**Pneumatic tape feeder, 8 mm tape, 4 mm pitch**

**Who and why**
- Electronics assemblers with older pick and place machines need more feeders. The feeder presents one component per pick, peels the cover film and leads the empty tape away.
- Operators change reels and feeders by hand during production.

**Volume, cost, maker**
- 3,000 a year, at a factory cost of 200 euros or less.
- Made by a small precision engineering shop. Assembly is by hand, and there is tooling money for only a few parts.

**Performance**
- Ten steps move the tape 40 ±0.2 mm.
- Pick position adjusts at least 0.4 mm either way.
- Four picks a second on 0.5 MPa air; still indexes at 0.4 MPa.
- Can be indexed by hand without air.
- Peels film that needs up to 1 N.
- Held to the bank with at least 80 N, without tools.
- Withstands a 45 N push on its clamp control when something blocks the clamp.

**Limits**
- 1.6 kg without reel; 620 x 320 mm in side view.
- Indoors, 15 to 35 °C, dry filtered air.

**Must fit**
- Tape to IEC 60286-3: 8 mm wide, up to 1.1 mm thick, embossed pockets to 2 mm overall; 1.5 mm holes at 4 mm pitch, 1.75 mm from the edge.
- Reel 178 mm across, 14.4 mm wide. It must be changeable with neighbouring feeders in place.
- Machine bank:
  - slots 24 mm apart, air only, no electrical supply
  - flat seat with two 6 H7 holes, 88 mm apart
  - air outlet in the seat, 14 mm behind the rear hole
  - a 45 degree face about 20 mm below the seat, near the front hole, to clamp against
  - upper face of the tape 68.2 mm above the seat

**Design reasoning**

**A thin slot and a still tape**

The slot decides the layout. Slots are 24 mm apart and the reel alone takes 14.4, so everything else has to lie beside or ahead of the reel in thin layers. I choose a flat body 13 mm thick. The feed levers are 1.5 mm sheet on its far side, with 0.2 between layers, and the clamp linkage is on the near side. The reel hangs behind the body.

An arbor would carry the reel simply, but the reel must then slide on sideways, and a feeder 21 thick leaves only 3 mm to its neighbour. So the reel rests on its rim in a bent sheet holder and enters from behind, between a roof and a stop about 200 mm apart. The holder is 14.8 wide at its narrowest.

The tape must be still when the nozzle arrives. If the air stroke fed the tape, the shutter would open over a moving pocket and a light chip could jump out. I turn the cycle round: air draws the shutter back and cocks the feed, the nozzle picks, and on exhaust a spring feeds the tape while the shutter travels over the next pocket.

**Twelve degrees, neither more nor less**

Thirty sprocket teeth at 4 mm pitch give a 38.2 mm pitch circle and 12 degrees a step. The teeth are 1.1 wide and 0.8 thick, a diagonal of 1.36, so they enter a 1.5 mm hole. A ratchet with 30 teeth is riveted to the sprocket. The piston's 10 mm stroke turns the swing lever 15.5 degrees: enough to pass one tooth, and well short of the 24 that would reach a second.

On the return the feed pawl's back lands on an eccentric stop, which locks the wheel, and a stop pawl drops in behind the next tooth. The stop pawl pivots on a second eccentric with 0.4 of throw. At the tape that is 0.4 x 19.1/14.8 = 0.5 mm either way, which is the pick adjustment.

The return spring should pull about 19 N at rest and 27 N at full stroke, an estimate to be tested. At rest it gives the tape 19 x 24.2/19.1 = 24 N, less friction. Through the levers, 27 N asks 18 N of the piston, and cocking the film drive asks 3 to 4 N more. An 8 mm bore gives 20 N at 0.4 MPa and would stall. A 10 mm bore gives 31 N there and 39 N at 0.5 MPa, so I take 10. A 0.5 mm throttle slows both strokes. The manual lever between piston and feed link has a thumb tab, so it indexes without air.

The track is 8.4 wide and 1.2 deep, with a groove 5.2 x 2.3 for embossed pockets. Tape thickness varies, so resting the tape on the track floor would change the pick height. A leaf spring in the groove holds it up against the guide, whose underside is 68.2 above the seat.

**Film that never quite matches the tape**

The film comes up through a slit in the shutter and back to two toothed rollers. Driving them rigidly, 4 mm a stroke, would let every small error add up to slack or a torn film. Instead the air stroke cocks a sprung arm, and on the return its spring turns the peel roller through a one-way clutch. The arm turns about 22 degrees on a 21.6 mm pitch radius, so up to 8 mm of film is on offer, and the arm simply stalls when the film is taut. A second clutch in the pinch roller holds the film meanwhile. I estimate a pull of 2.7 to 4 N.

**Clamping from the back**

Neighbours leave no room for a hand at the front, and a screw would need a tool. A handle at the rear therefore works a rocker, a long rod and a toggle, which draws a hook's roller against the bank's 45 degree face. A rigid toggle would turn a tenth of a millimetre of wear into a large change of force, so the toggle link is a C-shaped spring. The 45 degree face turns only 0.71 of the roller's force toward the seat, so 100 N at the roller would hold the feeder with 71 N, 9 short of the need. I set 120 N, which gives 85, and the link carries 120 x 38.2/13 = 353 N. On its way over centre it is squeezed 0.045 more, which adds about 80 N. A bow 3.6 wide round an 8.6 eye would close its slit at about 380 N and go rigid before it was over, so the bow is 3.9 wide round an 8 mm eye. At 433 N its crown bends with 433 x 9.95/(2 x 3.9 x 3.9/6) = 850 MPa, or about 1140 at the inside of the curve; hardened to 48 HRC, it stands about 1400. Its 0.4 slit closes at about 480 N, before it takes a set. An eccentric bush under the roller sets the force, and the link rests 3 degrees past centre.

Two ground pins locate the feeder. The front nose is 5.98; the rear is 5.95, to take up error in the 88 mm pitch.

**Where the tooling money goes**

A plate large enough for the body, 329 x 137 x 13, weighs about 1.58 kg before cutting, almost the whole mass limit, and most of it would become chips. At 3,000 a year and 200 euros, the body earns a die. It is cast in A380 with 2 degrees of draft, 3 in the far pockets, and 0.8 of stock on seat and deck, which are then milled. Moulds pay for the glass-filled nylon handle and the acetal rollers and idlers.

More than twenty sheet pieces cannot each have a press tool, so they are laser-cut, and bent where they are not flat. Most are stainless 304. Shutter and tape spring are hard 301 strip, bent at four thicknesses inside. Ratchet, sprocket and pawls are O1 tool steel, laser-cut, hardened and ground in their bores; the wheels' teeth are milled before hardening, with roots round enough for a 1 mm cutter. Pins, screws and rivets are turned. The cylinder block and cap are sawn from aluminium bar, and springs are wound from wire.

I buy the clutches, rod bush, dowel, shim, O-rings, air tube, barbs, clips and fasteners. Dry air at room temperature lets plain nitrile and urethane rings serve.

**Putting it together**

1. Press pins, inlet, posts and shafts into the body.
2. Rivet the wheel pair and feed linkage on the bench and fit them from the far side.
3. Build the cylinder, hang it in its window and connect the tube.
4. Add peel arm, pinch lever, rollers and tension arm.
5. Fit covers, tape spring, guide and latch.
6. Fit clamp linkage, handle and reel holder. Set the pawls' eccentrics with a test tape and the hook's on a test bank.

**Check against the brief**

- Ten steps, 40 ±0.2: nominally 40.0; tooth errors to be tested.
- Pick adjustment 0.4: met, 0.5 either way.
- Four picks a second: to be tested.
- Indexing at 0.4 MPa: 31 N against about 22 N plus friction; to be tested.
- Indexing by hand: met, by the thumb tab.
- Film to 1 N: 2.7 N or more estimated; to be tested.
- Holding 80 N: not shown for every slot. 120 x 0.71 = 85 N toward the seat with the roller set to 120 N, only 5 to spare. The handle goes about a fifth harder than it would at 100 N. A tenth of a millimetre of wear at the roller takes away about 14 N, so the eccentric must be set again as the clamp wears. A slot whose 45 degree face lies 0.04 further from the roller costs the 5 N too. Before release the link needs a softer bow and a wider slit, sized for the bank's tolerance, which must be asked of its maker.
- 45 N push with the clamp blocked: missed. Within about 3 mm of the roller's seat the toggle multiplies the push enough to bend the hook's rivet. Before release the clamp rod needs a spring that is firm enough to close a free clamp, but gives way before the rivet bends and then pushes the handle back up. Its force has to be worked out and tried with 45 N on the handle, and it takes room in a thin layer; a feeder whose handle goes hard must be reseated, not forced. The model doesn't yet have this spring.
- Mass 1.6 kg: met, 1.37 kg.
- Side view 620 x 320: met, 553 x 288 with the handle down and about 313 high with it up.
- 24 mm slots: met, 21 thick over screw heads and reel holder.
- Tape 8 x 1.1: met, track 8.4 x 1.2. Embossed tape over the leaf spring: to be tested.
- Reel: met, 14.8 for 14.4, loaded from behind.
- Bank: met by position, with pins 88 apart, air inlet 14 behind the rear one, tape 68.2 above the seat and the roller touching the 45 degree face 19.5 below it. Nothing needs electricity.
- Indoors, 15 to 35 °C, dry air: met by the materials; the bare steel pieces need light grease.
- 200 euros: not costed; pieces, hand assembly and the tools' share must be priced before release. The cast body, few moulds and laser-cut sheet serve it. Three eccentrics to set by hand work against it, but they spare tight tolerances along the linkages.

design.py (build123d, millimetres) builds the pieces and their assembly, and ends with product, the parts list, where each made piece names the folder of its shop programs. Its other words: bodies: what moves as one, the first standing still; joins: how the copies of a body hold; joints: a tree, each at 0 in the pose drawn; flexible: thin and springy; stops: copies that meet at the end of a range; loops: pins that close a linkage; couples: gears, screws, belts and cables; followers: pushed along until they touch; springs: their two ends; order: each copy with the way it comes from, and how far; show: about six seconds of the product at work; stands: false if it is held, hung or bolted down; mounted: what a wall, door or bench holds; tube: a soft hose that may be pinched shut; pushed: stays until it is moved on; bends: pressed aside as the other moves; part_of: the larger machine; in_place: wound, tied or threaded where it sits; yearly: how many are made in a year; spec: the ratings, loads, sizes and flows of such a product. Part 1 of 3:

FILE: design.py
from math import acos, atan2, cos, degrees, pi, radians, sin, tan

from build123d import *


# The feeder lies on its far side: x runs to the pick end, y up from the seat on the bank, z through its thickness.
# Sheet and fits
T = 1.5  # levers and links
PLATE_T, LATCH_T, COVER_T, GUIDE_T, SHUTTER_T, ROD_T, HOOK_T = 1.5, 1.2, 0.8, 0.6, 0.5, 2, 3
HARD_BEND = 4  # inner radius in hard strip, in thicknesses
PLAY, HARD_PLAY = 0.2, 0.05  # between layers; added to a bore that is hardened and not ground
RUN, TIGHT, GROUND_TIGHT = 0.05, 0.04, 0.025  # off a running shaft, onto a pressed one
PIN_D, IDLER_PIN_D, JOURNAL_D, PIVOT_D, SEAT_D, AXLE_D = 4, 5, 5, 6, 7, 8
SHANK_D, STUD_D = 3, 2  # rivet shanks
HEX_T = 1.2  # the hexagon that an eccentric is turned and held by
PITCH = {2: 0.4, 2.5: 0.45, 3: 0.5, 4: 0.7}

# Layers, from the far side
FAR, NEAR = 3, 16
LINK_Z = FAR
LEVER_Z = LINK_Z + T + PLAY
PAWL_Z = LEVER_Z + T + PLAY
WEB, STEP, BAY, RECESS = PAWL_Z - PLAY, 8, 11.5, 14.2  # floors in the body
ROCKER_Z, ROCKER_DIP = 7, 3.6  # keeps the idler on the rocker's pivot in the film's lane
HANDLE_Z = ROCKER_Z + T + PLAY
CLAMP_Z = NEAR + COVER_T + PLAY
ROD_Z = CLAMP_Z - PLAY - ROD_T
HOOK_Z = ROD_Z - PLAY - HOOK_T
DRAFT, STOCK, BODY_TOP = 2, 0.8, 112
CORE_DRAFT = 3  # of the far pockets, whose cores shut on the other half of the die in the windows and round the edge

# Tape track and indexing head
TAPE_W, TAPE_PITCH, TAPE_EDGE = 8, 4, 1.75  # IEC 60286-3
TRACK_W, TRACK_DEPTH, TRACK_Y = 8.4, 1.2, 67
GROOVE_W, GROOVE_DEPTH, GROOVE_OFFSET = 5.2, 2.3, 0.9  # under the pockets of embossed tape
DECK_Y, DECK_Z = TRACK_Y + TRACK_DEPTH, 5
TEETH, SPROCKET_T, ROOT_R = 30, 0.8, 0.55  # a 1 mm cutter reaches the roots
SPROCKET_R = TEETH * TAPE_PITCH / (2 * pi)
SPROCKET_FLANK = [(-0.9, 0.55, ROOT_R), (0.45, 0.55, 0.5), (1.2, 0.25, 0.15)]  # from the pitch circle; enters a 1.5 mm hole
TRACK_Z = PAWL_Z + T + SPROCKET_T / 2 - TAPE_EDGE + TAPE_W / 2
GROOVE_Z = TRACK_Z + GROOVE_OFFSET
LEAF, LEAF_W, LEAF_SEAT_L = Vector(246, 62.5, GROOVE_Z), 4.8, 10  # the tape spring's screw, on a seat sunk below the groove
END_PLAY = 0.1  # of the wheel on its shaft
HUB_Z, AXLE_END_Z = PAWL_Z + T + SPROCKET_T + END_PLAY / 2, LEVER_Z - END_PLAY / 2
INDEX = 360 / TEETH
RATCHET_ROOT, RATCHET_TIP, WHEEL_RIVET_R = 14.8, 16.7, 8.5
PAWL_R, PAWL_LAG = 24.5, 48  # a pawl's pivot lies so far out, and so many degrees behind its tip: on the tangent, so that load draws it in
FEED_TOOTH, STOP_TOOTH = 13 * INDEX + 0.12, 9 * INDEX + 0.3  # where the pawls engage; the stop pawl has 0.05 more gap
PAWL_STOP_D, PAWL_BACK, THROW = 6, 2.7, 0.4  # both pawls' eccentrics set by THROW either way
PAWL_SEAT_Z, STOP_PIN_SEAT = PAWL_Z + T + PLAY / 2, PIN_D - 0.03
STOP_SINK = 0.4  # keeps the cast boss under the pawl stop out of the feed pawl's way
AXLE, SIGHT_HOLE = Vector(283, DECK_Y - 19.5), Vector(256, 34.5)  # the teeth keep their full width up to the guide's roof
SWING_PIN, SWING_STUD, SWING_TIP, SWING_HEEL = Vector(287, 27.5), Vector(280, 24.5), Vector(285.8, 69), Vector(290, 25)
LEVER, LEVER_PIN, LEVER_ROLLER = Vector(185, 60), Vector(182.5, 46), Vector(168.5, 88.5)
RETURN_POST, PAWL_POST = Vector(197, 23.5), Vector(202, 44)
SPRING_H = 2.6  # a post's neck over its seat

# Tape guide
GUIDE, GUIDE_LIFT = Vector(231, 57), 30
HINGE_D, HINGE_PIN_D = 3, 2.97  # this fit keeps the guide's nose over teeth and latch
SHUTTER_STUDS, SHUTTER_TRAVEL, SHUTTER_Y = (248, 259), 6, DECK_Y + GUIDE_T + 0.05
FORK_ROOM = 0.6  # ahead of the swing lever's tip, for the foremost pick position
SHUTTER_EYE, GUIDE_EYE = Vector(267.5, SHUTTER_Y + SHUTTER_T / 2, 3.1), Vector(295, DECK_Y + GUIDE_T / 2, 3.1)  # for the shutter spring
LATCH, LATCH_Z, LATCH_OPEN, LATCH_IN = Vector(318, 50), 16.4, 14, 5
LATCH_TIP, LATCH_TAIL, LATCH_EYE, LATCH_ANCHOR = Vector(323.5, 69), Vector(323.5, 43.5), Vector(322.5, 55), Vector(322.5, 44.5)
KEEPER_SCREWS = [Vector(205, 61), Vector(212, 59)]

# Cylinder
CYLINDER, AXIS_Z = Vector(80, 34), PAWL_Z + 2 * T
BLOCK_X, BLOCK_L, BLOCK_W, BLOCK_T, BLOCK_R = 90, 41, 24, 13, 1.5
BORE, BORE_DEPTH, STROKE, PISTON_X, PISTON_L = 10, 27, 10, 107, 9
CAP_X, CAP_T, CAP_SCREW_Y = BLOCK_X + BLOCK_L, 4, 8.5
BUMPER_T, BUMPER_SQUEEZE, THROTTLE_D = 2, 0.3, 0.5  # the throttle slows both strokes, and the bumper brakes the air stroke
CAP_SPIGOT = CAP_X - (PISTON_X + PISTON_L + STROKE + BUMPER_T - BUMPER_SQUEEZE)
ROD_BUSH_D, ROD_BUSH_L, VENT_R = 5.5, 6, 4.8
BRACKET_Z, BRACKET_SCREW_Z = 2 * AXIS_Z - LEVER_Z, 6.3  # bracket and manual lever lie on opposite sides of the axis, so the thrust passes through the cap
ROD_D, ROD_L, ROD_END_X, TONGUE_T, ROD_PIN = 4, 22, 143, 4.5, Vector(176, 34)
PORT_X, PORT_DEPTH, GASKET_T = 98, 8.5, 0.8  # the gasket is 1 thick when free
INLET_X, INLET_D, INLET_L = 162, 5.2, 0.8  # recess for the face seal 2.5 x 1, which the bank squeezes 20%
FEED_PORT, FEED_SLOPE = Vector(144.4, -1.2, AXIS_Z), 30

# Film peeling
MODULE, PEEL_TEETH, PINCH_TEETH = 0.8, 54, 26
PEEL, PEEL_PIN, PEEL_STUD, PEEL_POST = Vector(42, -1.5), Vector(37, 24.5), Vector(67.5, 8), Vector(64, 37)
LINK_GUIDE = Vector(76.5, 52.5)
PINCH = PEEL - Vector(MODULE * (PEEL_TEETH + PINCH_TEETH) / 2, 0)
PINCH_PIVOT, PINCH_SEAT, PINCH_TIP, PINCH_SPRING_L = Vector(10, 27), Vector(5.5, 53), Vector(1.3, 53), 19.5
CLUTCH_BORE, CLUTCH_D, CLUTCH_L, ROLLER_L, FOOT_D, FOOT_L = 6, 10, 6, 8, 8, 2
THRUST_L = FOOT_L - T  # a roller's hub stands out so far behind, and runs on its arm or lever
CLUTCH_SEAT = CLUTCH_D - 0.2  # grips the knurled cup
PINCH_FACE = ROLLER_L - 1.3  # the pinch roller's teeth run under the peel roller's flange
LEVER_ROLLER_L = 10  # its barrel reaches past the film's near edge
ROLLER_Z = PAWL_Z + FOOT_L + PLAY / 2
WASHER_Z = ROLLER_Z + ROLLER_L + PLAY
TENSION, TENSION_IDLER, TENSION_STUD, TENSION_POST, TENSION_SWING = Vector(47, 40), Vector(29, 50), Vector(33, 62.5), Vector(60, 62.5), 12
SCRAPER, SCRAPER_ANGLE, SCRAPER_PITCH = Vector(-7, -9.5), -29, 11.5
GUARD_X, GUARD_Y, GUARD_Z = 60, -25, 11

# Clamp; the bank is the machine maker's own
BANK_PINS, BANK_PIN_D, BANK_PIN_DEPTH, SEAT_X, PAD_X = (176, 264), 6, 8, 154.5, 212
FRONT_NOSE_D, REAR_NOSE_D = BANK_PIN_D - 0.02, BANK_PIN_D - RUN  # slip into the bank's 6 H7 holes; the rear one takes up their pitch error
BANK_SLOPE = 45  # of the face that the hook's roller draws against
HANDLE, HANDLE_T, HANDLE_POCKET, SLOT_L = Vector(11, 103), 8, 2.2, 21
ROCKER, SLOT_PIN, ROCKER_PIN = Vector(145, 104), Vector(41, 105), Vector(148.5, 58.5)
CLAMP, CLAMP_PIN, TOGGLE_PIN = Vector(293, 10.5), Vector(297.5, 38.5), Vector(295.5, -17.5)
HOOK_ROLLER, BUSH_D, BUSH_L, BUSH_THROW, TOGGLE_PIN_D = Vector(275, -23), 7.5, 7, 1.2, 5
HOOK_PIVOT_D, HOOK_SHANK_D, HOOK_BOSS_D = 7, 6, 11.5  # the toggle link loads this pivot overhung
BOW_EYE, BOW_W, BOW_SLIT = 8, 3.9, 0.4  # the toggle link's spring bow
HOOK, HOOK_PIN, HOOK_EYE, HOOK_ANCHOR = Vector(308, -2), Vector(295, -3), Vector(300.5, 0), Vector(311, 5)

# Reel holder and cover
REEL_GAP = 14.8  # takes a reel 178 x 14.4 by its rim
REEL_POSTS = [Vector(-92, 133), Vector(-38, 38)]
REEL_SCREWS = [Vector(21, 99), Vector(11, 52), Vector(22, 14)]
COVER_SCREWS = [Vector(84.5, 2), Vector(156, 9.5), Vector(263.5, 23.5)]

UP = (Align.CENTER, Align.CENTER, Align.MIN)
CUT = Mode.SUBTRACT
FORWARD, BACKWARD, UPWARD, DOWNWARD = (1, 0, 0), (-1, 0, 0), (0, 1, 0), (0, -1, 0)


def polar(r, angle):
    return Vector(r, 0).rotate(Axis.Z, angle)


def heading(v):
    return degrees(atan2(v.Y, v.X))


def swing(pivot, pin, other, reach):
    """The least turn about pivot that brings pin within reach of other."""
    a, b = (pin - pivot).length, (other - pivot).length
    corner = degrees(acos((a * a + b * b - reach * reach) / (2 * a * b)))
    return min(((heading(other - pivot) + s * corner - heading(pin - pivot) + 180) % 360 - 180 for s in (1, -1)), key=abs)


def turned_about(pivot, point, angle):
    return pivot + (point - pivot).rotate(Axis.Z, angle)


def stop_for(pivot, point, angle, gap):
    """Where a stop stands, gap ahead of a point that has swung through angle."""
    return turned_about(pivot, point + polar(gap, heading(point - pivot) + 90), angle)


def toothed(count, *tooth):
    """A wheel's outline from the corners (place, radius) of one tooth."""
    corners = [(p.rotate(Axis.Z, 360 * k / count), r) for k in range(count) for p, r in tooth]
    return [(p.X, p.Y, r) for p, r in corners]


# Places and travels that follow from the sizes
FEED_PAWL, STOP_PAWL = (AXLE + polar(PAWL_R, a + PAWL_LAG) for a in (FEED_TOOTH, STOP_TOOTH))
PAWL_NOSE = polar(RATCHET_ROOT, 0) - polar(PAWL_R, PAWL_LAG)
FEED_TAIL, STOP_TAIL = FEED_PAWL + polar(6.5, 186), STOP_PAWL + polar(6.5, 220)
LEVER_SWING = swing(LEVER, ROD_PIN, CYLINDER, (ROD_PIN - CYLINDER).length + STROKE)
FEED_SWING = swing(AXLE, SWING_PIN, turned_about(LEVER, LEVER_PIN, LEVER_SWING), (SWING_PIN - LEVER_PIN).length)
STOP_PIN = stop_for(AXLE, SWING_HEEL, FEED_SWING, PIN_D)
PAWL_WAY, STOP_WAY = (a + heading(PAWL_NOSE) for a in (FEED_TOOTH, STOP_TOOTH))
PAWL_STOP = FEED_PAWL + Vector(6.3, PAWL_BACK + PAWL_STOP_D / 2).rotate(Axis.Z, PAWL_WAY)
PAWL_STOP_SCREW, PAWL_BUSH_SCREW = PAWL_STOP + polar(THROW, PAWL_WAY), STOP_PAWL + polar(THROW, STOP_WAY + 90)
ROLLER_BUSH_SCREW = HOOK_ROLLER + polar(BUSH_THROW, BANK_SLOPE)
PEEL_STEP = degrees(TAPE_PITCH / (MODULE * PEEL_TEETH / 2))
HANDLE_OPEN = swing(HANDLE, SLOT_PIN + Vector(SLOT_L, 0), ROCKER, (SLOT_PIN - ROCKER).length)
PINCH_OPEN = heading(PINCH_TIP - PINCH_PIVOT) - degrees(acos((PINCH_SEAT.X - 1.5 - PINCH_PIVOT.X) / (PINCH_TIP - PINCH_PIVOT).length))
SCRAPER_SCREWS = [SCRAPER, SCRAPER + polar(SCRAPER_PITCH, SCRAPER_ANGLE)]
RATCHET_TEETH = toothed(TEETH, (Vector(RATCHET_TIP, 0), 0.15), (Vector(RATCHET_ROOT, 0), ROOT_R))
SPROCKET_TEETH = toothed(TEETH, *[(Vector(SPROCKET_R + x, side * y), r) for side in (-1, 1) for x, y, r in SPROCKET_FLANK[::-side]])
WHEEL_RIVETS = [polar(WHEEL_RIVET_R, a) for a in (30, 150, 270)]

# Holes in the body: (place, diameter, level of the mouth, depth)
BODY_DRILLED = [(LATCH_ANCHOR, 1.5, BAY, 4), (HOOK_ANCHOR, 1.5, STEP, 3), (SIGHT_HOLE, 5, RECESS, 4)]
BODY_REAMED = [(AXLE, 5, RECESS, 6), (PEEL, SEAT_D, WEB, 4), (PINCH_PIVOT, 4, WEB, 4), (TENSION, 4, WEB, 4), (GUIDE, HINGE_D, NEAR + 0.5, 13),
               (ROCKER, SEAT_D, ROCKER_Z - PLAY, 4.6), (HOOK, HOOK_PIVOT_D, HOOK_Z - PLAY, 9.2), (STOP_PIN, STOP_PIN_SEAT, NEAR, 10.2),
               *[(p, 3, NEAR, 5.3) for p in (PAWL_POST, RETURN_POST)], (PEEL_POST, 3, STEP, 4), (TENSION_POST, 3, STEP, 6)]
BODY_TAPPED = [(HANDLE, 4, HANDLE_Z - PLAY, 7), (CLAMP, 4, CLAMP_Z - PLAY, 7.5),
               (LEVER, 4, NEAR, 11), (CYLINDER, 4, 12.5, 7.5), (PAWL_BUSH_SCREW, 2.5, NEAR, 9), (LATCH, 3, LATCH_Z - 0.1, 8.5),
               *[(p, 3, z, z - 2) for p, z in zip(REEL_SCREWS, (STEP, NEAR, STEP))], (Vector(10, 62), 3, NEAR, 6),
               *[(p, 2.5, NEAR, depth) for p, depth in zip(COVER_SCREWS, (7, 5, 5.5))], *[(p, 2, NEAR, 5.5) for p in KEEPER_SCREWS],
               (Vector(BANK_PINS[1], 5.5), 3, NEAR, 6), (PAWL_STOP_SCREW, 3, RECESS, 7.5)]

# Tension springs: wire, outside diameter and the two places that they hook on
RETURN_SPRING = (0.9, 5.2, RETURN_POST + Vector(0, 0, BAY - SPRING_H), SWING_STUD + Vector(0, 0, LEVER_Z + T + SPRING_H))
STOP_SPRING = (0.4, 4, PAWL_POST + Vector(0, 0, BAY - SPRING_H), STOP_TAIL + polar(2, 190) + Vector(0, 0, PAWL_Z + T / 2))  # its hooks are crossed
PEEL_SPRING = (0.5, 4.8, PEEL_POST + Vector(0, 0, STEP + SPRING_H), PEEL_STUD + Vector(0, 0, PAWL_Z + T + SPRING_H))
TENSION_SPRING = (0.5, 4, TENSION_POST + Vector(0, 0, STEP + SPRING_H), TENSION_STUD + Vector(0, 0, PAWL_Z + T + SPRING_H))
SHUTTER_SPRING = (0.3, 2.5, GUIDE_EYE - Vector(1.3, 0), SHUTTER_EYE + Vector(1.3, 0))
# Torsion springs: wire, coil radius, ends of the lower and upper leg, whole turns (negative: left hand), their tails along z
PAWL_SPRING = (0.3, 2.4, FEED_TAIL - FEED_PAWL + polar(0.85, 96), Vector(-3, 4.55).rotate(Axis.Z, FEED_TOOTH + PAWL_LAG), -3, (-1.6, -4.3))
LATCH_SPRING = (0.9, 3.6, LATCH_ANCHOR - LATCH + polar(0.18, -141), LATCH_EYE - LATCH + polar(0.27, 138), -2, (-3.5, 2.6))
HOOK_SPRING = (0.9, 6.5, HOOK_ANCHOR - HOOK + polar(0.25, -23), HOOK_EYE - HOOK + polar(0.25, 255), -1, (-3.5, 3.7))


def at(p, z=0, angle=0):
    return Location((p.X, p.Y, z), (0, 0, angle))


def under(p, z=0, angle=0):
    return at(p, z, angle) * Rot(180, 0, 0)


def along(origin, way):
    """A place whose z axis lies along way, with its y axis through the feeder's thickness."""
    return Plane(origin, Vector(0, 0, 1).cross(Vector(way)), way).location


def outline(*corners):
    """A polygon; each corner is (x, y) or (x, y, radius)."""
    points, arcs, ends = [Vector(c[:2]) for c in corners], [], []
    for k, (p, corner) in enumerate(zip(points, corners)):
        back, on = (points[k - 1] - p).normalized(), (points[(k + 1) % len(points)] - p).normalized()
        run = corner[2] / tan(radians(back.get_angle(on)) / 2) if len(corner) == 3 else 0
        ends += [p + back * run, p + on * run]
        if run:
            arcs.append(Edge.make_tangent_arc(ends[-2], -back, ends[-1]))
    face = Face(Wire(arcs + [Edge.make_line(a, b) for a, b in zip(ends[1::2], ends[2::2] + ends[:1])]))
    return face if face.normal_at().Z > 0 else -face


def oblong(x0, y0, x1, y1, *radius):
    return outline((x0, y0, *radius), (x1, y0, *radius), (x1, y1, *radius), (x0, y1, *radius))


def arm(a, ra, b, rb):
    """Two round ends and the tangents between them."""
    way, side = heading(b - a), degrees(acos((ra - rb) / (b - a).length))
    with BuildSketch() as s:
        with BuildLine():
            first = CenterArc(a, ra, way + side, 360 - 2 * side)
            second = CenterArc(b, rb, way - side, 2 * side)
            Line(first @ 1, second @ 0)
            Line(second @ 1, first @ 0)
        make_face()
    return s.sketch


def disc(p, d):
    return Face(Wire.make_circle(d / 2, Plane((p.X, p.Y, 0))))


def drafted(sketch, z0, z1, angle=DRAFT, blend=0):
    """A prism with the sketch's size at z0, which narrows toward z1 (or widens, at a negative angle); blend rounds the edge at z0."""
    prism = Solid.extrude(Pos(0, 0, z0) * sketch.face(), (0, 0, z1 - z0))
    ends = prism.faces().filter_by(Plane.XY)
    prism = prism.draft([f for f in prism.faces() if f not in ends], Plane((0, 0, z0), z_dir=(0, 0, z1 - z0)), angle)
    return prism.fillet(blend, prism.edges().filter_by_position(Axis.Z, z0 - 0.01, z0 + 0.01)) if blend else prism


def holes(d, *places):
    with Locations(*places):
        Hole(d / 2)


def rivet_seats(d, *places, sink=0.5):
    """Holes countersunk for a flush rivet tail."""
    with Locations(*places):
        CounterSinkHole(d / 2, d / 2 + sink, HOOK_T + 1, 90)


def bend(plane, a, b, t, angle, leg=0, corner=0, inside=1):
    """Bends the sheet that lies on plane at its edge a-b, with an inner radius of inside x t, on to the left of a-b. Gives the plane at the end of the leg."""
    a, b = Vector(a), Vector(b)
    edge, width = plane.location * at(a, 0, heading(b - a)), (b - a).length
    centre = Pos(0, 0, (inside + 1) * t if angle > 0 else -inside * t)
    revolve(edge * Rot(90, 0, 0) * oblong(0, 0, width, t).face(), Axis((0, 0, 0), (angle, 0, 0)).located(edge * centre), abs(angle))
    after = edge * centre * Rot(angle, 0, 0) * centre.inverse()
    if leg:
        tip = (corner,) if corner else ()
        extrude(after * outline((0, 0), (width, 0), (width, leg, *tip), (0, leg, *tip)), t)
    return Plane(after * Pos(0, leg))


def spindle(z, *steps, bore=0):
    """A round piece from z upward; each step is (diameter, length), or (diameter, length, diameter at its end) for a cone."""
    points = [(bore / 2, z)]
    for d, length, *end in steps:
        points += [(d / 2, z), ((end or [d])[0] / 2, z + length)]
        z += length
    with BuildPart() as piece:
        with BuildSketch(Plane.XZ):
            Polygon(*dict.fromkeys(points), (bore / 2, z), align=None)
        revolve(axis=Axis.Z)
    return piece.part


def bored(*steps):
    """The room of a hole from z = 0 down; each step is (diameter, length)."""
    return spindle(-sum(length for d, length in steps), *steps[:0:-1], (steps[0][0], steps[0][1] + 1))


def tapped(m, depth):
    return bored((m, depth), (m - PITCH[m], 2 * PITCH[m]))


def tail(d, grip, sink=0.5):
    return (d + 2 * sink, sink, d), (d, grip - sink)


def thread(d, length):
    core = d - 1.4 * PITCH[d]
    return (core, (d - core) / 2, d), (d, length - 1.2 - (d - core) / 2), (core, 1.2)


def spigot(d, length, tight=TIGHT):
    return (d - 0.3, 0.4, d + tight), (d + tight, length - 0.4)


def head(d, height, edge=0.3):
    return (d, height - edge), (d, edge, d - 2 * edge)


def shoulder_screw(m, length, d, shoulder, head_d, head_h=1.4):
    with BuildPart() as screw:
        add(spindle(-length, *thread(m, length), (d - RUN, shoulder), *head(head_d, head_h)))
        with Locations((0, 0, shoulder + head_h)):
            Box(head_d + 1, 1, head_h, mode=CUT)
    return screw.part


def eccentric(d, length, across, m, throw):
    """A journal under a hexagon, with an off-centre hole for the screw that clamps it."""
    with BuildPart() as piece:
        Cylinder(d / 2, length, align=UP)
        with BuildSketch(Plane.XY.offset(length)):
            RegularPolygon(across / 2, 6, major_radius=False)
        extrude(amount=HEX_T)
        holes(m + 0.1, (throw, 0))
    return piece.part


def coil(wire, d, length):
    return spindle(0, (d, length), bore=d - 2 * wire)


def tension_spring(wire, d, a, b):
    return coil(wire, d, (b - a).length + STUD_D + wire)


def hooks(wire, d, a, b):
    """The two ends of a tension spring, behind its posts."""
    past = (b - a).normalized() * (STUD_D + wire) / 2
    return a - past, b + past


def hooked(spring):
    a, b = hooks(*spring)
    return along(a, b - a)


def torsion_path(wire, r, a, b, turns, tails):
    """The wire's middle line: tail, leg, coils, leg, tail."""
    hand, pitch = (1 if turns > 0 else -1), 1.1 * wire
    start, end = heading(a) + hand * degrees(acos(r / a.length)), heading(b) - hand * degrees(acos(r / b.length))
    coils = Edge.make_helix(pitch, pitch * (abs(turns) + hand * (end - start) % 360 / 360), r, lefthand=turns < 0).rotate(Axis.Z, start)
    with BuildLine() as path:
        add(coils)
        for k, tip in enumerate((a, b)):
            knee = Vector(tip.X, tip.Y, (coils @ k).Z)
            FilletPolyline(coils @ k, knee, knee + Vector(0, 0, tails[k]), radius=2 * wire)
    return path.wire()


def torsion_spring(wire, *sizes):
    path = torsion_path(wire, *sizes)
    with BuildPart() as spring:
        with BuildSketch(Plane(path @ 0, z_dir=path % 0)):
            Circle(wire / 2)
        sweep(path=path)
    return spring.part


def gear(teeth):
    """20 degree involute teeth, each flank one arc, with 0.08 of backlash in the pair."""
    r = MODULE * teeth / 2
    involute = lambda at_r: tan(a := acos(min(1, r * cos(radians(20)) / at_r))) - a
    flank = [(q, degrees((pi * MODULE / 4 - 0.02) / r + involute(r) - involute(q))) for q in (r - 1.25 * MODULE, r, r + MODULE)]
    edges = []
    for k in range(teeth):
        rise, fall, on = ([polar(q, 360 * n / teeth + side * a) for q, a in flank] for n, side in ((k, -1), (k, 1), (k + 1, -1)))
        edges += [Edge.make_three_point_arc(*rise), Edge.make_line(rise[2], fall[2]), Edge.make_three_point_arc(*fall[::-1]), Edge.make_line(fall[0], on[0])]
    return Face(Wire(edges))


# ---- Body

def body_near():
    """All that the near half of the die shapes: the outline, its pockets, windows, ribs and bosses."""
    with BuildPart() as form:
        add(drafted(outline(
            (2, -10, 3), (16, -10, 3), (30, GUARD_Y - STOCK, 6), (70, GUARD_Y - STOCK, 2), (74, -22, 2), (93, -22, 2), (93, -13, 3), (115.5, 0, 1.5), (120, -8, 1),
            (141, 4.2, 1.5), (149, -9.6, 3), (149, -16, 1), (SEAT_X + STOCK, -16, 1), (SEAT_X + STOCK, -STOCK, 1), (186, -STOCK, 1), (188, 1.2, 1),
            (PAD_X - 6, 1.2, 1), (PAD_X - 4, -STOCK, 1), (PAD_X + 4, -STOCK, 1), (PAD_X + 6, 1.2, 1), (251, 1.2, 1), (253, -STOCK, 1),
            (276, -STOCK, 1), (278, 1.2, 1), (292, 1.2, 2), (292, -9, 4), (314.5, -9, 4), (314.5, 7, 10), (323, 33, 5), (330, 40, 2), (330, 45, 2), (324.5, 52, 5),
            (324.5, 62, 2), (331, 65.5, 2), (331, 73, 1), (311, 73, 1), (309.5, DECK_Y + STOCK, 1), (168, DECK_Y + STOCK, 1), (168, 63.5, 1), (125, 63.5, 2),
            (125, 87, 3), (140, 87, 3), (153, 97, 5), (153, BODY_TOP, 8), (2, BODY_TOP, 4)), FAR, NEAR))
        pockets = [
            (WEB, outline((-5, 90), (12, 81, 12), (160, 81), (160, 120), (-5, 120))),  # behind handle and rocker
            (WEB, outline((-5, 70.5), (130, 70.5), (130, 77.5), (113, 77.5, 1), (113, 74.5, 1), (91, 74.5, 1), (91, 77.5, 1), (11, 77.5, 15), (-5, 86))),  # tape passage
            (WEB, outline((14, 67, 2), (14, 48, 2), (9, 48, 1), (9, 37, 1), (-5, 37), (-5, -30), (56, -30), (56, -21.3, 1), (68, -21.3, 3), (74, -15, 3), (74, 67, 2))),  # rollers
            (WEB, outline((112, -3.9), (149, 17.5, 20), (308, 17.5, 24.5), (308, 61, 14), (291, 71.5), (291, 76), (303, 76), (311.5, 63.5, 12), (311.5, 13, 28),
                          (150.5, 13, 16), (114.3, -7.9))),  # empty carrier
            (STEP, outline((280, -20), (330, -20), (330, 8), (301, 8, 2), (298, 4, 2), (280, 4, 2))),  # hook
            (BAY, oblong(LATCH.X - 4.6, LATCH.Y - 7, 335, LATCH.Y + 7, 4)),  # latch spring
            (RECESS, outline((150, 27.5), (304, 27.5, 13), (304, 57, 3), (248, 57, 4), (240, 50, 4), (196, 50, 4), (183, 55, 4), (174.5, 64.5, 2), (150, 64.5))),  # clamp rod
            (12.5, outline((77, 23, 2), (100, 23), (100, 35), (172, 35), (172, 56, 2), (77, 56, 1))),  # cylinder frame
            (12.5, arm(CYLINDER, 8, CYLINDER + Vector(5, 0), 12)),
            (13, oblong(70, 46, 82, 63, 1)),  # under the film
            (STEP, outline((78.5, 52, 2), (168, 52, 3), (168, 60, 2), (160, 66), (160, 72), (127, 72), (127, 67), (100, 67, 1), (100, 63, 1), (78.5, 63, 1)))]
        for floor, shape in pockets:
            add(drafted(shape, floor, NEAR + 1, -DRAFT, 0.8), mode=CUT)
        add(drafted(outline((52.5, 28), (60, 28), (60, 15, 2), (75.5, 15), (75.5, 68.5), (52.5, 68.5)), STEP, WEB - 1, -DRAFT))  # over the peel link
        windows = [oblong(31, 18, 63, 31.5, 4),
                   outline((85, 20, 1.5), (91, 20, 1.5), (91, 9, 3), (109, 9, 3), (109, 20, 2), (136, 20, 5), (156, 26, 10), (194, 26, 2), (194, 36, 2), (174, 49, 3), (85, 49, 2))]
        for shape in windows:
            add(drafted(shape, FAR - 1, NEAR + 1, -DRAFT), mode=CUT)
        bosses = [(disc(HANDLE, 12), HANDLE_Z - PLAY, WEB), (disc(ROCKER, 13), ROCKER_Z - PLAY, WEB), (disc(HOOK, HOOK_BOSS_D), HOOK_Z - PLAY, STEP),
                  (disc(CLAMP, 7), CLAMP_Z - PLAY, NEAR), (disc(LATCH, 5.6), LATCH_Z - 0.1, BAY), (disc(GUIDE, 10), NEAR + 0.5, NEAR),
                  (disc(REEL_SCREWS[0], 7), STEP, WEB), (disc(REEL_SCREWS[2], 7), STEP, WEB),
                  (arm(HANDLE + Vector(30, -13.65), 2, HANDLE + Vector(30, -22.5), 2), HANDLE_Z + HANDLE_T / 2, WEB),  # the handle's stop
                  *[(arm(Vector(x, 92), 1.2, Vector(x + 10, 79.5), 1.2), STEP, WEB) for x in (30, 72)],
                  (outline((88, 80), (91, 80), (96, 89.5, 2), (123, 89.5, 1), (123, 92, 1), (94.5, 92, 4)), STEP + 0.5, WEB),
                  (disc(TENSION_STUD + Vector(4.55, 0), 3), PAWL_Z + T, WEB), (disc(stop_for(TENSION, TENSION_IDLER, TENSION_SWING, 6.05), 3), PAWL_Z + T, WEB),
                  *[(disc(stop_for(LATCH, LATCH_TAIL, angle, gap), 3), LATCH_Z + LATCH_T, floor) for angle, gap, floor in ((-LATCH_OPEN, -3.04, NEAR), (LATCH_IN, 3.04, BAY))]]
        for shape, top, floor in bosses:
            add(drafted(shape, top, floor - 0.5, -DRAFT))
        with Locations((102, 77.75, NEAR - 1.5), (89, 66.75, NEAR - 1.5)):
            Cylinder(2.8, 20, rotation=(0, 90, 0))  # the film crosses the tape on these two bridges
    return form.part


def body_far():
    """The cores of the far half of the die"""
    with BuildPart() as cores:
        pockets = [
            (BAY, outline((190, 20, 3), (305.5, 20, 21), (305.5, 59, 8), (299, 63.5, 3), (176, 63.5, 2), (176, 30), (190, 30))),  # indexing head
            (BAY + 0.9, oblong(RETURN_POST.X + 3, 21, 283, 26.3, 1.5)),  # return spring
            (PAWL_Z + T + SPROCKET_T + 0.3, oblong(263, 55, 298, 75, 1)), (DECK_Z, oblong(190, 55, 270, 75, 1)), (PAWL_Z, oblong(163, 40, 197, 75, 1)),
            (DECK_Z, outline((54, 19.5, 2), (75, 19.5, 2), (75, 45, 1), (170, 45), (170, 59), (54, 59, 4))),  # peel link
            (PAWL_Z, oblong(72, 22, 90, 46.5, 2)),  # cylinder bracket
            (10.8, oblong(-2, PINCH_SEAT.Y - 3.2, PINCH_SEAT.X - 0.1, PINCH_SEAT.Y + 3.2, 1)), (11, oblong(4.5, 58.5, 11.5, 68, 2)),  # pinch spring
            (13, outline((78, -18, 2), (90, -18, 2), (90, -11, 3), (136, 15.5, 1), (136, 17.5, 1), (78, 17, 2))), (STEP, oblong(96, -16, 113, 3, 1)),  # air tube
            (13, arm(Vector(146, 5), 1.7, Vector(151, 8), 1.7)), (13, disc(Vector(151.5, -3.5), 3.5)), (6.9, oblong(155, 5.5, 168, 10.5, 1.5)),  # round the air passage
            (13, oblong(165, 5.8, 171, 11, 1.5)), (13, oblong(181, 4, 259, 10, 2)), (13, oblong(269, 6, 287, 10.5, 2)),
            (13, outline((298, 10, 1.2), (312, 10.5, 2), (320, 34, 1.5), (316, 34, 1.5))),
            (9, outline((314.5, 36.5, 1.5), (323, 36.5, 1.5), (327.5, 43, 1.5), (322, 51, 5), (322, 57, 1.5), (314.5, 57, 1.5))),
            (13, outline((322, 59.5, 1.5), (322, 63, 3), (327, 70.5, 1.5), (312, 70.5, 1.5), (314.5, 59.5, 1.5)))]
        for floor, shape in pockets:
            add(drafted(shape, floor, FAR - 1, -CORE_DRAFT, 0.8))
        bosses = [(disc(AXLE, 12.5), HUB_Z), (disc(PAWL_BUSH_SCREW, 7), PAWL_SEAT_Z), (disc(LEVER, 11), PAWL_Z - 0.1), (disc(STOP_PIN, 2 * PIN_D), PAWL_Z),
                  (oblong(GUIDE.X - 4.5, GUIDE.Y - 4.5, GUIDE.X + 4.5, 65.5, 3), DECK_Z - 0.5), (disc(COVER_SCREWS[0], 6), 10.5),
                  (disc(PAWL_STOP_SCREW, 7), PAWL_SEAT_Z + STOP_SINK),
                  (at(LEAF) * outline((-6, 3), (-2.5, -6.5, 2), (2.5, -6.5, 2), (4, -1.5, 1), (LEAF_SEAT_L + 5, -1.5), (LEAF_SEAT_L + 5, 3)), PAWL_SEAT_Z)]  # under the tape spring
        for shape, top in bosses:
            add(drafted(shape, top, RECESS, -DRAFT), mode=CUT)
    return cores.part


def make_body():
    with BuildPart() as body:
        add(body_near())
        add(body_far(), mode=CUT)
        extrude([oblong(SEAT_X, -17, 280, 0), oblong(20, GUARD_Y - 2, 76, GUARD_Y), oblong(160, DECK_Y, 302, DECK_Y + 2)], NEAR + 1, mode=CUT)  # seat, guard pad, deck
        extrude(Pos(0, 0, TRACK_Z - TRACK_W / 2) * oblong(160, TRACK_Y, 302, DECK_Y + 1), TRACK_W, mode=CUT)  # tape track for 8 mm tape
        extrude(Pos(0, 0, GROOVE_Z - GROOVE_W / 2) * oblong(160, TRACK_Y - GROOVE_DEPTH, 303, DECK_Y), GROOVE_W, mode=CUT)
        extrude(along(LEAF, UPWARD) * arm(Vector(1, 0), 2.5, Vector(-LEAF_SEAT_L, 0), 2.5), TRACK_Y - LEAF.Y, UPWARD, mode=CUT)
        add([at(p, z) * bored((d, depth)) for p, d, z, depth in BODY_REAMED + BODY_DRILLED]
            + [at(p, z) * tapped(m, depth) for p, m, z, depth in BODY_TAPPED]
            + [along((x, 0, AXIS_Z), DOWNWARD) * bored((BANK_PIN_D, BANK_PIN_DEPTH + 0.5), (BANK_PIN_D - 0.2, 1)) for x in BANK_PINS]
            + [along((INLET_X, 0, AXIS_Z), DOWNWARD) * bored((INLET_D, INLET_L), (3, 3), (2.8, 1), (2, 6 - INLET_L)), along(LEAF, UPWARD) * tapped(2, 4.5),
               along(FEED_PORT, -polar(1, FEED_SLOPE)) * bored((3, 4), (2.5, 1), (2, 15.3)),
               under(LINK_GUIDE, DECK_Z) * bored((3, 3.7)),
               along((GUARD_X, GUARD_Y, GUARD_Z), DOWNWARD) * tapped(2.5, 5)], mode=CUT)
    return body.part


def make_front_locating_pin():
    return spindle(-BANK_PIN_DEPTH, *spigot(BANK_PIN_D, BANK_PIN_DEPTH - 0.5, GROUND_TIGHT), (FRONT_NOSE_D, 7.5), (FRONT_NOSE_D, 4.5, 3.6))


def make_rear_locating_pin():
    return spindle(-BANK_PIN_DEPTH, *spigot(BANK_PIN_D, BANK_PIN_DEPTH - 0.5, GROUND_TIGHT), (REAR_NOSE_D, 11), (REAR_NOSE_D, 1, 4.8))


def make_air_inlet():
    """The face seal is stretched over its lip, and stays there when the feeder is lifted"""
    return spindle(-2.7, *spigot(3, 2.7), (2.6, 0.5), (3 + TIGHT, 0.2), bore=1.5)


def post_top():
    return (4, SPRING_H - 0.6), (STUD_D, 1.2), *head(5, 1)


def make_spring_post():
    return spindle(-2.7, *spigot(3, 2.7), *post_top())


def make_spring_stud():
    return spindle(-T, *tail(STUD_D, T), *post_top())


def make_side_cover():
    with BuildPart() as cover:
        extrude(outline((77, 9, 2), (77, -17.5, 2), (92, -17.5, 1), (95, -13.5, 2), (110, -13.5, 1), (112, -15), (148.5, -15), (150, 6.5, 5), (259, 6.5, 1),
                        (260, 10, 2), (268, 10, 2), (269, 6.5, 1), (284, 6.5, 2), (284, 27.5, 2), (261, 27.5, 3), (255, 25.5, 3), (156, 25.5, 30), (135, 18, 10),
                        (115, 16.5, 3), (111, 9, 2)), COVER_T)
        holes(2.9, *COVER_SCREWS)
        bend(Plane.XY, (148.5, -15), (112, -15), COVER_T, -90, 11, 1)
    return cover.part


def make_reel_plate():
    top, brow, neck, chin = ((-180, 182), (-70, 186.5)), ((-68, 185), (-57.5, 158.5)), ((-53, 144), (-2, 123)), ((17, -23), (-118, -96))
    heel = (-195.5, -65), (-219.5, -17)
    pocket, wall = at(Vector(-70.5, -54), 0, 30), REEL_GAP - 2 * PLATE_T
    with BuildPart() as plate:
        with BuildSketch():
            add(outline(*top, *brow, (-62, 151, 3), *neck, (2, 110, 2), (27, 108, 4), (27, -8, 6), *chin, (-121, -97, 3), *heel, (-142.5, 28.5, 6), (-138.5, 138, 5), (-182, 151.5, 3)))
            add(pocket * outline((-57, -4, 1.5), (-53, -4, 1.5), (-53, 0), (53, 0), (53, -4, 1.5), (57, -4, 1.5), (57, 72, 22), (-57, 72, 22)), mode=CUT)
        extrude(amount=PLATE_T)
        holes(21, (-30, 77))
        holes(3.4, *REEL_SCREWS)
        rivet_seats(PIN_D, *map(under, REEL_POSTS))
        roof = bend(Plane.XY, *top, PLATE_T, 90, wall + PLATE_T, 1.5)
        with Locations(roof.location * Pos(72, -6.5)):
            Hole(2, 2 * PLATE_T)
        bend(Plane.XY, *brow, PLATE_T, 90, wall + PLATE_T, 1.5)
        bend(Plane.XY, *neck, PLATE_T, 90, 3.7, 1.5)  # the handle swings over it
        bend(Plane.XY, *chin, PLATE_T, 90, 4.8, 1.5)
        stop = bend(Plane.XY, *heel, PLATE_T, 90, wall)
        bend(stop, (0, 0), ((Vector(heel[1]) - Vector(heel[0])).length, 0), PLATE_T, 90, 7, 4)
        floor = bend(Plane(pocket), (-53, 0), (53, 0), PLATE_T, 90, wall + PLATE_T)
        bend(floor, (0, 0), (106, 0), PLATE_T, -90, 50, 18)
    return plate.part


def make_reel_post():
    return spindle(-PLATE_T, *tail(PIN_D, PLATE_T), *head(5, REEL_GAP, 0.6))


# ---- Pivots and rivets

def make_pivot_screw():
    return shoulder_screw(4, 6, PIVOT_D, T + 0.3, 10)


def make_handle_screw():
    return shoulder_screw(4, 5.4, PIVOT_D, HANDLE_T - HANDLE_POCKET + 2 * PLAY, 12, 2)


def make_rocker_shaft():
    journal = T + ROLLER_L + 2 * PLAY - 1
    with BuildPart() as shaft:
        add(spindle(FAR - ROCKER_Z, *spigot(SEAT_D, ROCKER_Z - FAR - 0.1), (IDLER_PIN_D - RUN, journal + 0.1)))
        add(Pos(0, 0, journal) * tapped(3, 6), mode=CUT)
    return shaft.part


def make_rocker_screw():
    return shoulder_screw(3, 5, IDLER_PIN_D, 1, 9)


def make_hook_pin():
    return spindle(-HOOK_T, *tail(HOOK_SHANK_D, HOOK_T), *head(HOOK_PIVOT_D - RUN, HOOK_Z - FAR - PLAY))


def make_rod_screw():
    return shoulder_screw(3, TONGUE_T + 3, JOURNAL_D, 2 * T + 0.5, 8, 1)


def make_latch_screw():
    return shoulder_screw(3, 6.5, JOURNAL_D, LATCH_T + PLAY, 7, 1.2)


def make_link_rivet():
    return spindle(-T, *tail(SHANK_D, T), (PIN_D - RUN, T + 0.3), *head(6.5, 0.8))


def make_long_rivet():
    """The feed pawl's pin, grooved for a clip so that pawl and spring can be changed."""
    return spindle(-T, *tail(SHANK_D, T), (PIN_D - RUN, 2 * T + 0.5), (3.2, 0.65), (PIN_D - RUN, 0.85))


def make_rod_rivet():
    return spindle(-ROD_T, *tail(SHANK_D, ROD_T), (PIN_D - RUN, T + 0.3), *head(5.5, 0.8))


def make_roller_rivet(length=LEVER_ROLLER_L):
    return spindle(-T, *tail(SHANK_D, T), (IDLER_PIN_D - RUN, length + 2 * PLAY), *head(6, 0.8))


def make_idler_rivet():
    return make_roller_rivet(ROLLER_L)


def make_idler_pin():
    return spindle(-3, *spigot(4, 3), (IDLER_PIN_D - RUN, T + ROLLER_L + 3 * PLAY), *head(6, 0.8))


def make_pinch_pivot():
    return spindle(-3, *spigot(4, 3), (PIVOT_D - RUN, T + 0.3), *head(10, 1.2))


# ---- Cylinder; its pieces lie along their own z

def make_cylinder_block():
    with BuildPart() as block:
        with BuildSketch():
            RectangleRounded(BLOCK_W, BLOCK_T, BLOCK_R)
        extrude(amount=BLOCK_L)
        with Locations((0, 0, BLOCK_L)):
            CounterSinkHole(BORE / 2, BORE / 2 + 0.4, BORE_DEPTH - 1, 60)
            CounterBoreHole(1.5, BORE / 2 - 0.1, BORE_DEPTH, BLOCK_L - 6)
        with Locations(*[p for s in (-1, 1) for p in (Pos(s * CAP_SCREW_Y, 0, BLOCK_L), under(Vector(s * CAP_SCREW_Y, BRACKET_SCREW_Z - AXIS_Z)))]):
            CounterBoreHole((2.5 - PITCH[2.5]) / 2, 1.25, 4.7, 5.6)
        with Locations(Location((-BLOCK_W / 2, 0, PORT_X - BLOCK_X), (0, -90, 0))):
            CounterBoreHole(THROTTLE_D / 2, 1.5, 4, BLOCK_W / 2)
            add(spindle(-PORT_DEPTH - 0.75, (0, 0.75, 2.5), (2.5, PORT_DEPTH)), mode=CUT)
    return block.part


def make_cylinder_cap():
    with BuildPart() as cap:
        with BuildSketch():
            RectangleRounded(BLOCK_W, BLOCK_T, BLOCK_R)
        extrude(amount=CAP_T)
        extrude(disc(Vector(), BORE - RUN), -CAP_SPIGOT)
        holes(ROD_BUSH_D, (0, 0))
        holes(1, (VENT_R, 0))  # vent
        with Locations(*[(s * CAP_SCREW_Y, 0, CAP_T) for s in (-1, 1)]):
            CounterSinkHole(1.4, 2.8, counter_sink_angle=90)
    return cap.part


def make_cylinder_bracket():
    reach = BLOCK_X - CYLINDER.X - 2 * T
    with BuildPart() as bracket:
        extrude(outline((reach, -11), (reach, 11), (4, 11, 2), (-6, 4, 4), (-6, -4, 4), (4, -11, 2)), T)
        holes(PIVOT_D, (0, 0))
        bend(Plane.XY, (reach, 11), (reach, -11), T, 90, BRACKET_Z - FAR - 2 * T, 1)
        with Locations(*[along((reach + T, s * CAP_SCREW_Y, BRACKET_Z - BRACKET_SCREW_Z), (1, 0, 0)) for s in (-1, 1)]):
            Hole(1.35, 2 * T)
    return bracket.part


def make_piston():
    with BuildPart() as piston:
        add(spindle(0, (BORE - 0.7, 0.3, BORE - 0.1), (BORE - 0.1, 2.7), (7.3, 2), *head(BORE - 0.1, PISTON_L - 5)))  # the seal is squeezed 10%, for low drag
        add(Pos(0, 0, PISTON_L) * tapped(3, 6), mode=CUT)  # blind, so that no air passes along the thread
    return piston.part


def make_piston_rod():
    with BuildPart() as rod:
        add(spindle(-5, *thread(3, 5), (ROD_D, ROD_L)))
        add(under(Vector(), ROD_L) * spindle(-11, *thread(3, 11)))
    return rod.part


def make_rod_end():
    length = ROD_PIN.X - ROD_END_X
    with BuildPart() as end:
        extrude(outline((-length, -4), (4.5, -4, 3.5), (4.5, 4, 3.5), (-length, 4)), TONGUE_T)
        extrude(Pos(0, 0, AXIS_Z - PAWL_Z) * oblong(-length, -4, -15, 4), AXIS_Z - PAWL_Z, both=True)
        holes(3, (0, 0))
        with Locations(along((-length, 0, AXIS_Z - PAWL_Z), (-1, 0, 0))):
            CounterBoreHole(1.25, 1.5, 8, 10)
    return end.part


def make_barb():
    with BuildPart() as barb:
        add(spindle(-3.2, (3, 4.2), (2.5, 4.3), (3.1, 2.5, 2.3)))
        with BuildSketch(Plane.XY.offset(GASKET_T)):
            RegularPolygon(2.5, 6, major_radius=False)
        extrude(amount=2.5)
        holes(1.5, (0, 0))
    return barb.part


def make_air_tube():
    way = polar(1, FEED_SLOPE)
    top = Vector(PORT_X, CYLINDER.Y - BLOCK_W / 2 - 4, AXIS_Z)
    with BuildPart() as tube:
        with BuildLine():
            first = Line(top, top - Vector(0, 4))
            last = Line(FEED_PORT - way * 8, FEED_PORT - way * 4)
            Spline(first @ 1, (101, -2, 4.6), (109, -10.5, 4), (121, -12.8, 6.5), last @ 0, tangents=[(0, -1, 0), way])
        with BuildSketch(Plane(top, z_dir=(0, -1, 0))):
            Circle(2)
            Circle(1.25, mode=CUT)
        sweep()
    return tube.part


# ---- Indexing

def make_manual_lever():
    with BuildPart() as lever:
        extrude(outline((-14, -30.5, 4), (-4.5, -30.5, 4), (6, -14, 10), (8, 2, 10), (8, 16, 8), (0, 22.5), (-10, 27.5), (-13.5, 32.5, 3), (-20.5, 32.5, 3.5),
                        (-20.5, 25.5, 3), (-4, 14, 5), (-8, 2, 10), (-8, -14, 15), (-14, -23, 4)), T)
        holes(PIVOT_D, (0, 0))
        holes(JOURNAL_D, ROD_PIN - LEVER)
        rivet_seats(SHANK_D, at(LEVER_PIN - LEVER, T), under(LEVER_ROLLER - LEVER))
        bend(Plane.XY, (-10, 27.5), (0, 22.5), T, 90, 7.2, 1.5, inside=1.5)  # thumb tab
    return lever.part


def make_lever_roller():
    with BuildPart() as roller:
        add(spindle(0, (7.8, LEVER_ROLLER_L - 1, 8), (10, 1)))
        add(spindle(0, (IDLER_PIN_D + 0.35, LEVER_ROLLER_L - 1, IDLER_PIN_D + 0.15), (IDLER_PIN_D + 0.15, 1)), mode=CUT)
    return roller.part


def make_feed_link():
    with BuildPart() as link:
        extrude(arm(Vector(), 4.2, SWING_PIN - LEVER_PIN, 4.2), T)
        holes(PIN_D, (0, 0), SWING_PIN - LEVER_PIN)
    return link.part


def make_swing_lever():
    with BuildPart() as lever:
        with BuildSketch():
            Circle(8)
            add(arm(Vector(), 7, FEED_PAWL - AXLE, 4))
            add(arm(Vector(), 6, (SWING_TIP - AXLE) * 0.8, 1.1))
            add(arm(Vector(), 1, SWING_TIP - AXLE, 1))
            add(disc(SWING_TIP - AXLE, 3))  # drives the shutter
            add(outline((-6, 0), (-6, -27, 3), (2, -27, 3), (7, -25), (8.3, -22), (6, 0)))
            add(disc(SWING_HEEL - AXLE, PIN_D))  # meets the stop pin
            add(disc(PAWL_STOP_SCREW - AXLE, 11), mode=CUT)  # clears the pawl stop at any setting
        extrude(amount=T)
        holes(AXLE_D, (0, 0))
        rivet_seats(SHANK_D, at(SWING_PIN - AXLE, T), under(FEED_PAWL - AXLE))
        rivet_seats(STUD_D, under(SWING_STUD - AXLE))
    return lever.part


def pawl_corners(tooth, eye, bore):
    """A nose that reaches the tooth, a boss, and a tail round the spring's eye."""
    nose, boss = PAWL_NOSE.length, bore - 0.3
    front = [(-2.5, -boss, 3), (2, -boss, 3), (9, -0.35, 4), (nose - 3.5, 1.6, 3), (nose, 0, 0.75), (nose - 0.25, 2.8, 0.6), (nose - 4, 3.8, 5),
             (8, PAWL_BACK, 5), (boss - 1, PAWL_BACK, 2), (0.2, boss - 0.2, 2)]
    back = [(eye.length + 2.7, -2.7, 2.2), (eye.length + 2.7, 2.7, 2.2)]
    return [(*tuple(Vector(x, y).rotate(Axis.Z, angle))[:2], r) for corners, angle in ((front, tooth + heading(PAWL_NOSE)), (back, heading(eye))) for x, y, r in corners]


def pawl(tooth, eye, bore):
    with BuildPart() as piece:
        extrude(outline(*pawl_corners(tooth, eye, bore)), T)
        holes(bore, (0, 0))
        holes(2, eye)
    return piece.part


def make_feed_pawl():
    return pawl(FEED_TOOTH, FEED_TAIL - FEED_PAWL, PIN_D)


def make_stop_pawl():
    return pawl(STOP_TOOTH, STOP_TAIL - STOP_PAWL, JOURNAL_D)


def make_pawl_bush():
    """The stop pawl's pivot, which sets the pick position."""
    return eccentric(JOURNAL_D - 0.03, T + PLAY, 6, 2.5, THROW)


def make_pawl_stop():
    """Ends the feed stroke on the feed pawl's back: it sets the stop pawl's gap and keeps the wheel from coasting."""
    return eccentric(PAWL_STOP_D, T + PLAY + STOP_SINK, 7, 3, THROW)


def make_ratchet():
    with BuildPart() as ratchet:
        extrude(outline(*RATCHET_TEETH), T)
        holes(AXLE_D, (0, 0))
        rivet_seats(STUD_D, *map(under, WHEEL_RIVETS))
    return ratchet.part


def make_sprocket():
    with BuildPart() as sprocket:
        extrude(outline(*SPROCKET_TEETH), SPROCKET_T)
        holes(AXLE_D, (0, 0))
        holes(STUD_D, *WHEEL_RIVETS)
    return sprocket.part


def make_wheel_rivet():
    return spindle(-T - SPROCKET_T, *tail(STUD_D, T + SPROCKET_T), *head(3.5, 0.8))


def make_sprocket_shaft():
    """Stays in the body; wheel and swing lever come off it with one screw."""
    return spindle(HUB_Z - RECESS, *spigot(5, RECESS - HUB_Z, GROUND_TIGHT), (AXLE_D - 0.03, HUB_Z - AXLE_END_Z), bore=2.5)

# ---- Tape guide

def make_tape_guide():
    top, z0, z1 = DECK_Y - GUIDE.Y, DECK_Z, NEAR
    heel = top * tan(radians(GUIDE_LIFT / 2))  # lands on the deck when the guide is up
    roof, edge = Plane.XZ.offset(-top - GUIDE_T), top - GUIDE_T
    with BuildPart() as guide:
        with BuildSketch(roof):
            add(outline((heel, z0), (25, z0), (28, z0 + 1.5, 1), (62, z0 + 1.5, 0.5), (62, 1.8, 1), (66, 1.8, 1), (66, z1), (heel, z1)))
            window = (32, 7.6), (59.5, 7.6), (59.5, 9), (55.5, 9), (55.5, 14.1), (44.5, 14.1), (44.5, 14.7), (32, 14.7)
            add(outline(*[(*corner, 0.25) for corner in window]), mode=CUT)  # for the shutter's tongue, the nozzle and the teeth
            add(disc(Vector(GUIDE_EYE.X - GUIDE.X, GUIDE_EYE.Z), 1), mode=CUT)
        extrude(amount=GUIDE_T)
        bend(roof, (heel, z1), (66, z1), GUIDE_T, 90)
        bend(roof, (25, z0), (heel, z0), GUIDE_T, 90)
        extrude(Pos(0, 0, z1 + GUIDE_T) * outline((heel, edge), (heel, edge - 0.6), (-13, edge - 0.6, 3), (-12.5, -7.5, 2), (4, -7.5, 20), (23, -4.3, 20), (80, -4.3, 1),
                                                   (82, 0, 1), (89, 0, 1.5), (89, 4, 0.3), (83, 4, 0.5), (83, 8.3, 1), (66, 8.3, 1), (66, edge)), GUIDE_T)
        extrude(Pos(0, 0, z0 - 2 * GUIDE_T) * outline((heel, edge), (heel, edge - 1), (-6, edge - 1, 3), (-6, -5.5, 5), (6, -5.5, 5), (12, 4, 3), (25, 4, 2), (25, edge)), GUIDE_T)
        extrude(Pos(0, edge - 1.5, z1) * outline((20, 0, 0.5), (20, -1.2, 0.5), (27, -1.2, 0.5), (27, -3, 1), (33, -3, 1), (33, 0, 0.5)), 2, (0, 0, 1), mode=CUT)  # stepped slot
        holes(HINGE_D, (0, 0))  # reamed in line after forming, 0 to 0.1 further from the roof, so that the heel does not bind
        rivet_seats(STUD_D, *[along((x - GUIDE.X, top, TRACK_Z), (0, -1, 0)) for x in SHUTTER_STUDS], sink=0.3)
    return guide.part


def make_shutter():
    """Slides on the guide's roof; its tongue dips through the window and lies on the opened pockets"""
    fork, gap, eye = SWING_TIP.X - AXLE.X, 1.8, SHUTTER_EYE.X - AXLE.X
    root, z0, z1, dip = -13.5, 7.7, 14.6, 20
    ramp = (GUIDE_T - (2 * HARD_BEND + 1) * SHUTTER_T * (1 - cos(radians(dip)))) / sin(radians(dip))
    with BuildPart() as shutter:
        with BuildSketch():  # the front tine is as long as the travel, so the guide cannot latch with the lever's tip outside the fork
            add(outline((-39, 4.5, 1), (eye - 2, 4.5, 0.5), (eye - 2, 1.8, 1), (eye + 2, 1.8, 1), (eye + 2, 4.5, 0.5), (fork - gap, 4.5, 0.3), (fork - gap, 6.45, 0.2),
                        (fork + gap + FORK_ROOM, 6.45, 0.2), (fork + gap + FORK_ROOM, 4.5, 0.3),
                        (fork + gap + SHUTTER_TRAVEL, 4.5, 1), (fork + gap + SHUTTER_TRAVEL, 7.6, 1), (-4, 7.6, 1),
                        (-6, 7, 1), (root - 1, 7, 0.3), (root - 1, z0, 0.3), (root, z0), (root, z1), (-39, z1, 1)))
            add(disc(Vector(eye, SHUTTER_EYE.Z), 1), mode=CUT)
            with Locations(*[(x - AXLE.X + SHUTTER_TRAVEL / 2, TRACK_Z) for x in SHUTTER_STUDS]):
                SlotOverall(SHUTTER_TRAVEL + 2.8, 3, mode=CUT)
        extrude(amount=SHUTTER_T)
        tongue = bend(Plane.XY, (root, z1), (root, z0), SHUTTER_T, dip, ramp, inside=HARD_BEND)
        tongue = bend(tongue, (0, 0), (z1 - z0, 0), SHUTTER_T, -dip, inside=HARD_BEND)
        slit = (0.65, 2.8, 0.5), (5.7, 2.8, 0.3), (5.7, 2, 0.3), (0, 2, 0.3)  # the film peels back through it
        extrude(tongue * outline((0, 0), (z1 - z0, 0), (z1 - z0, 4.5, 0.5), (5.55, 5.5, 0.5), (5.55, 14, 0.5), (0.65, 14, 0.5), *slit), SHUTTER_T)
    return shutter.part
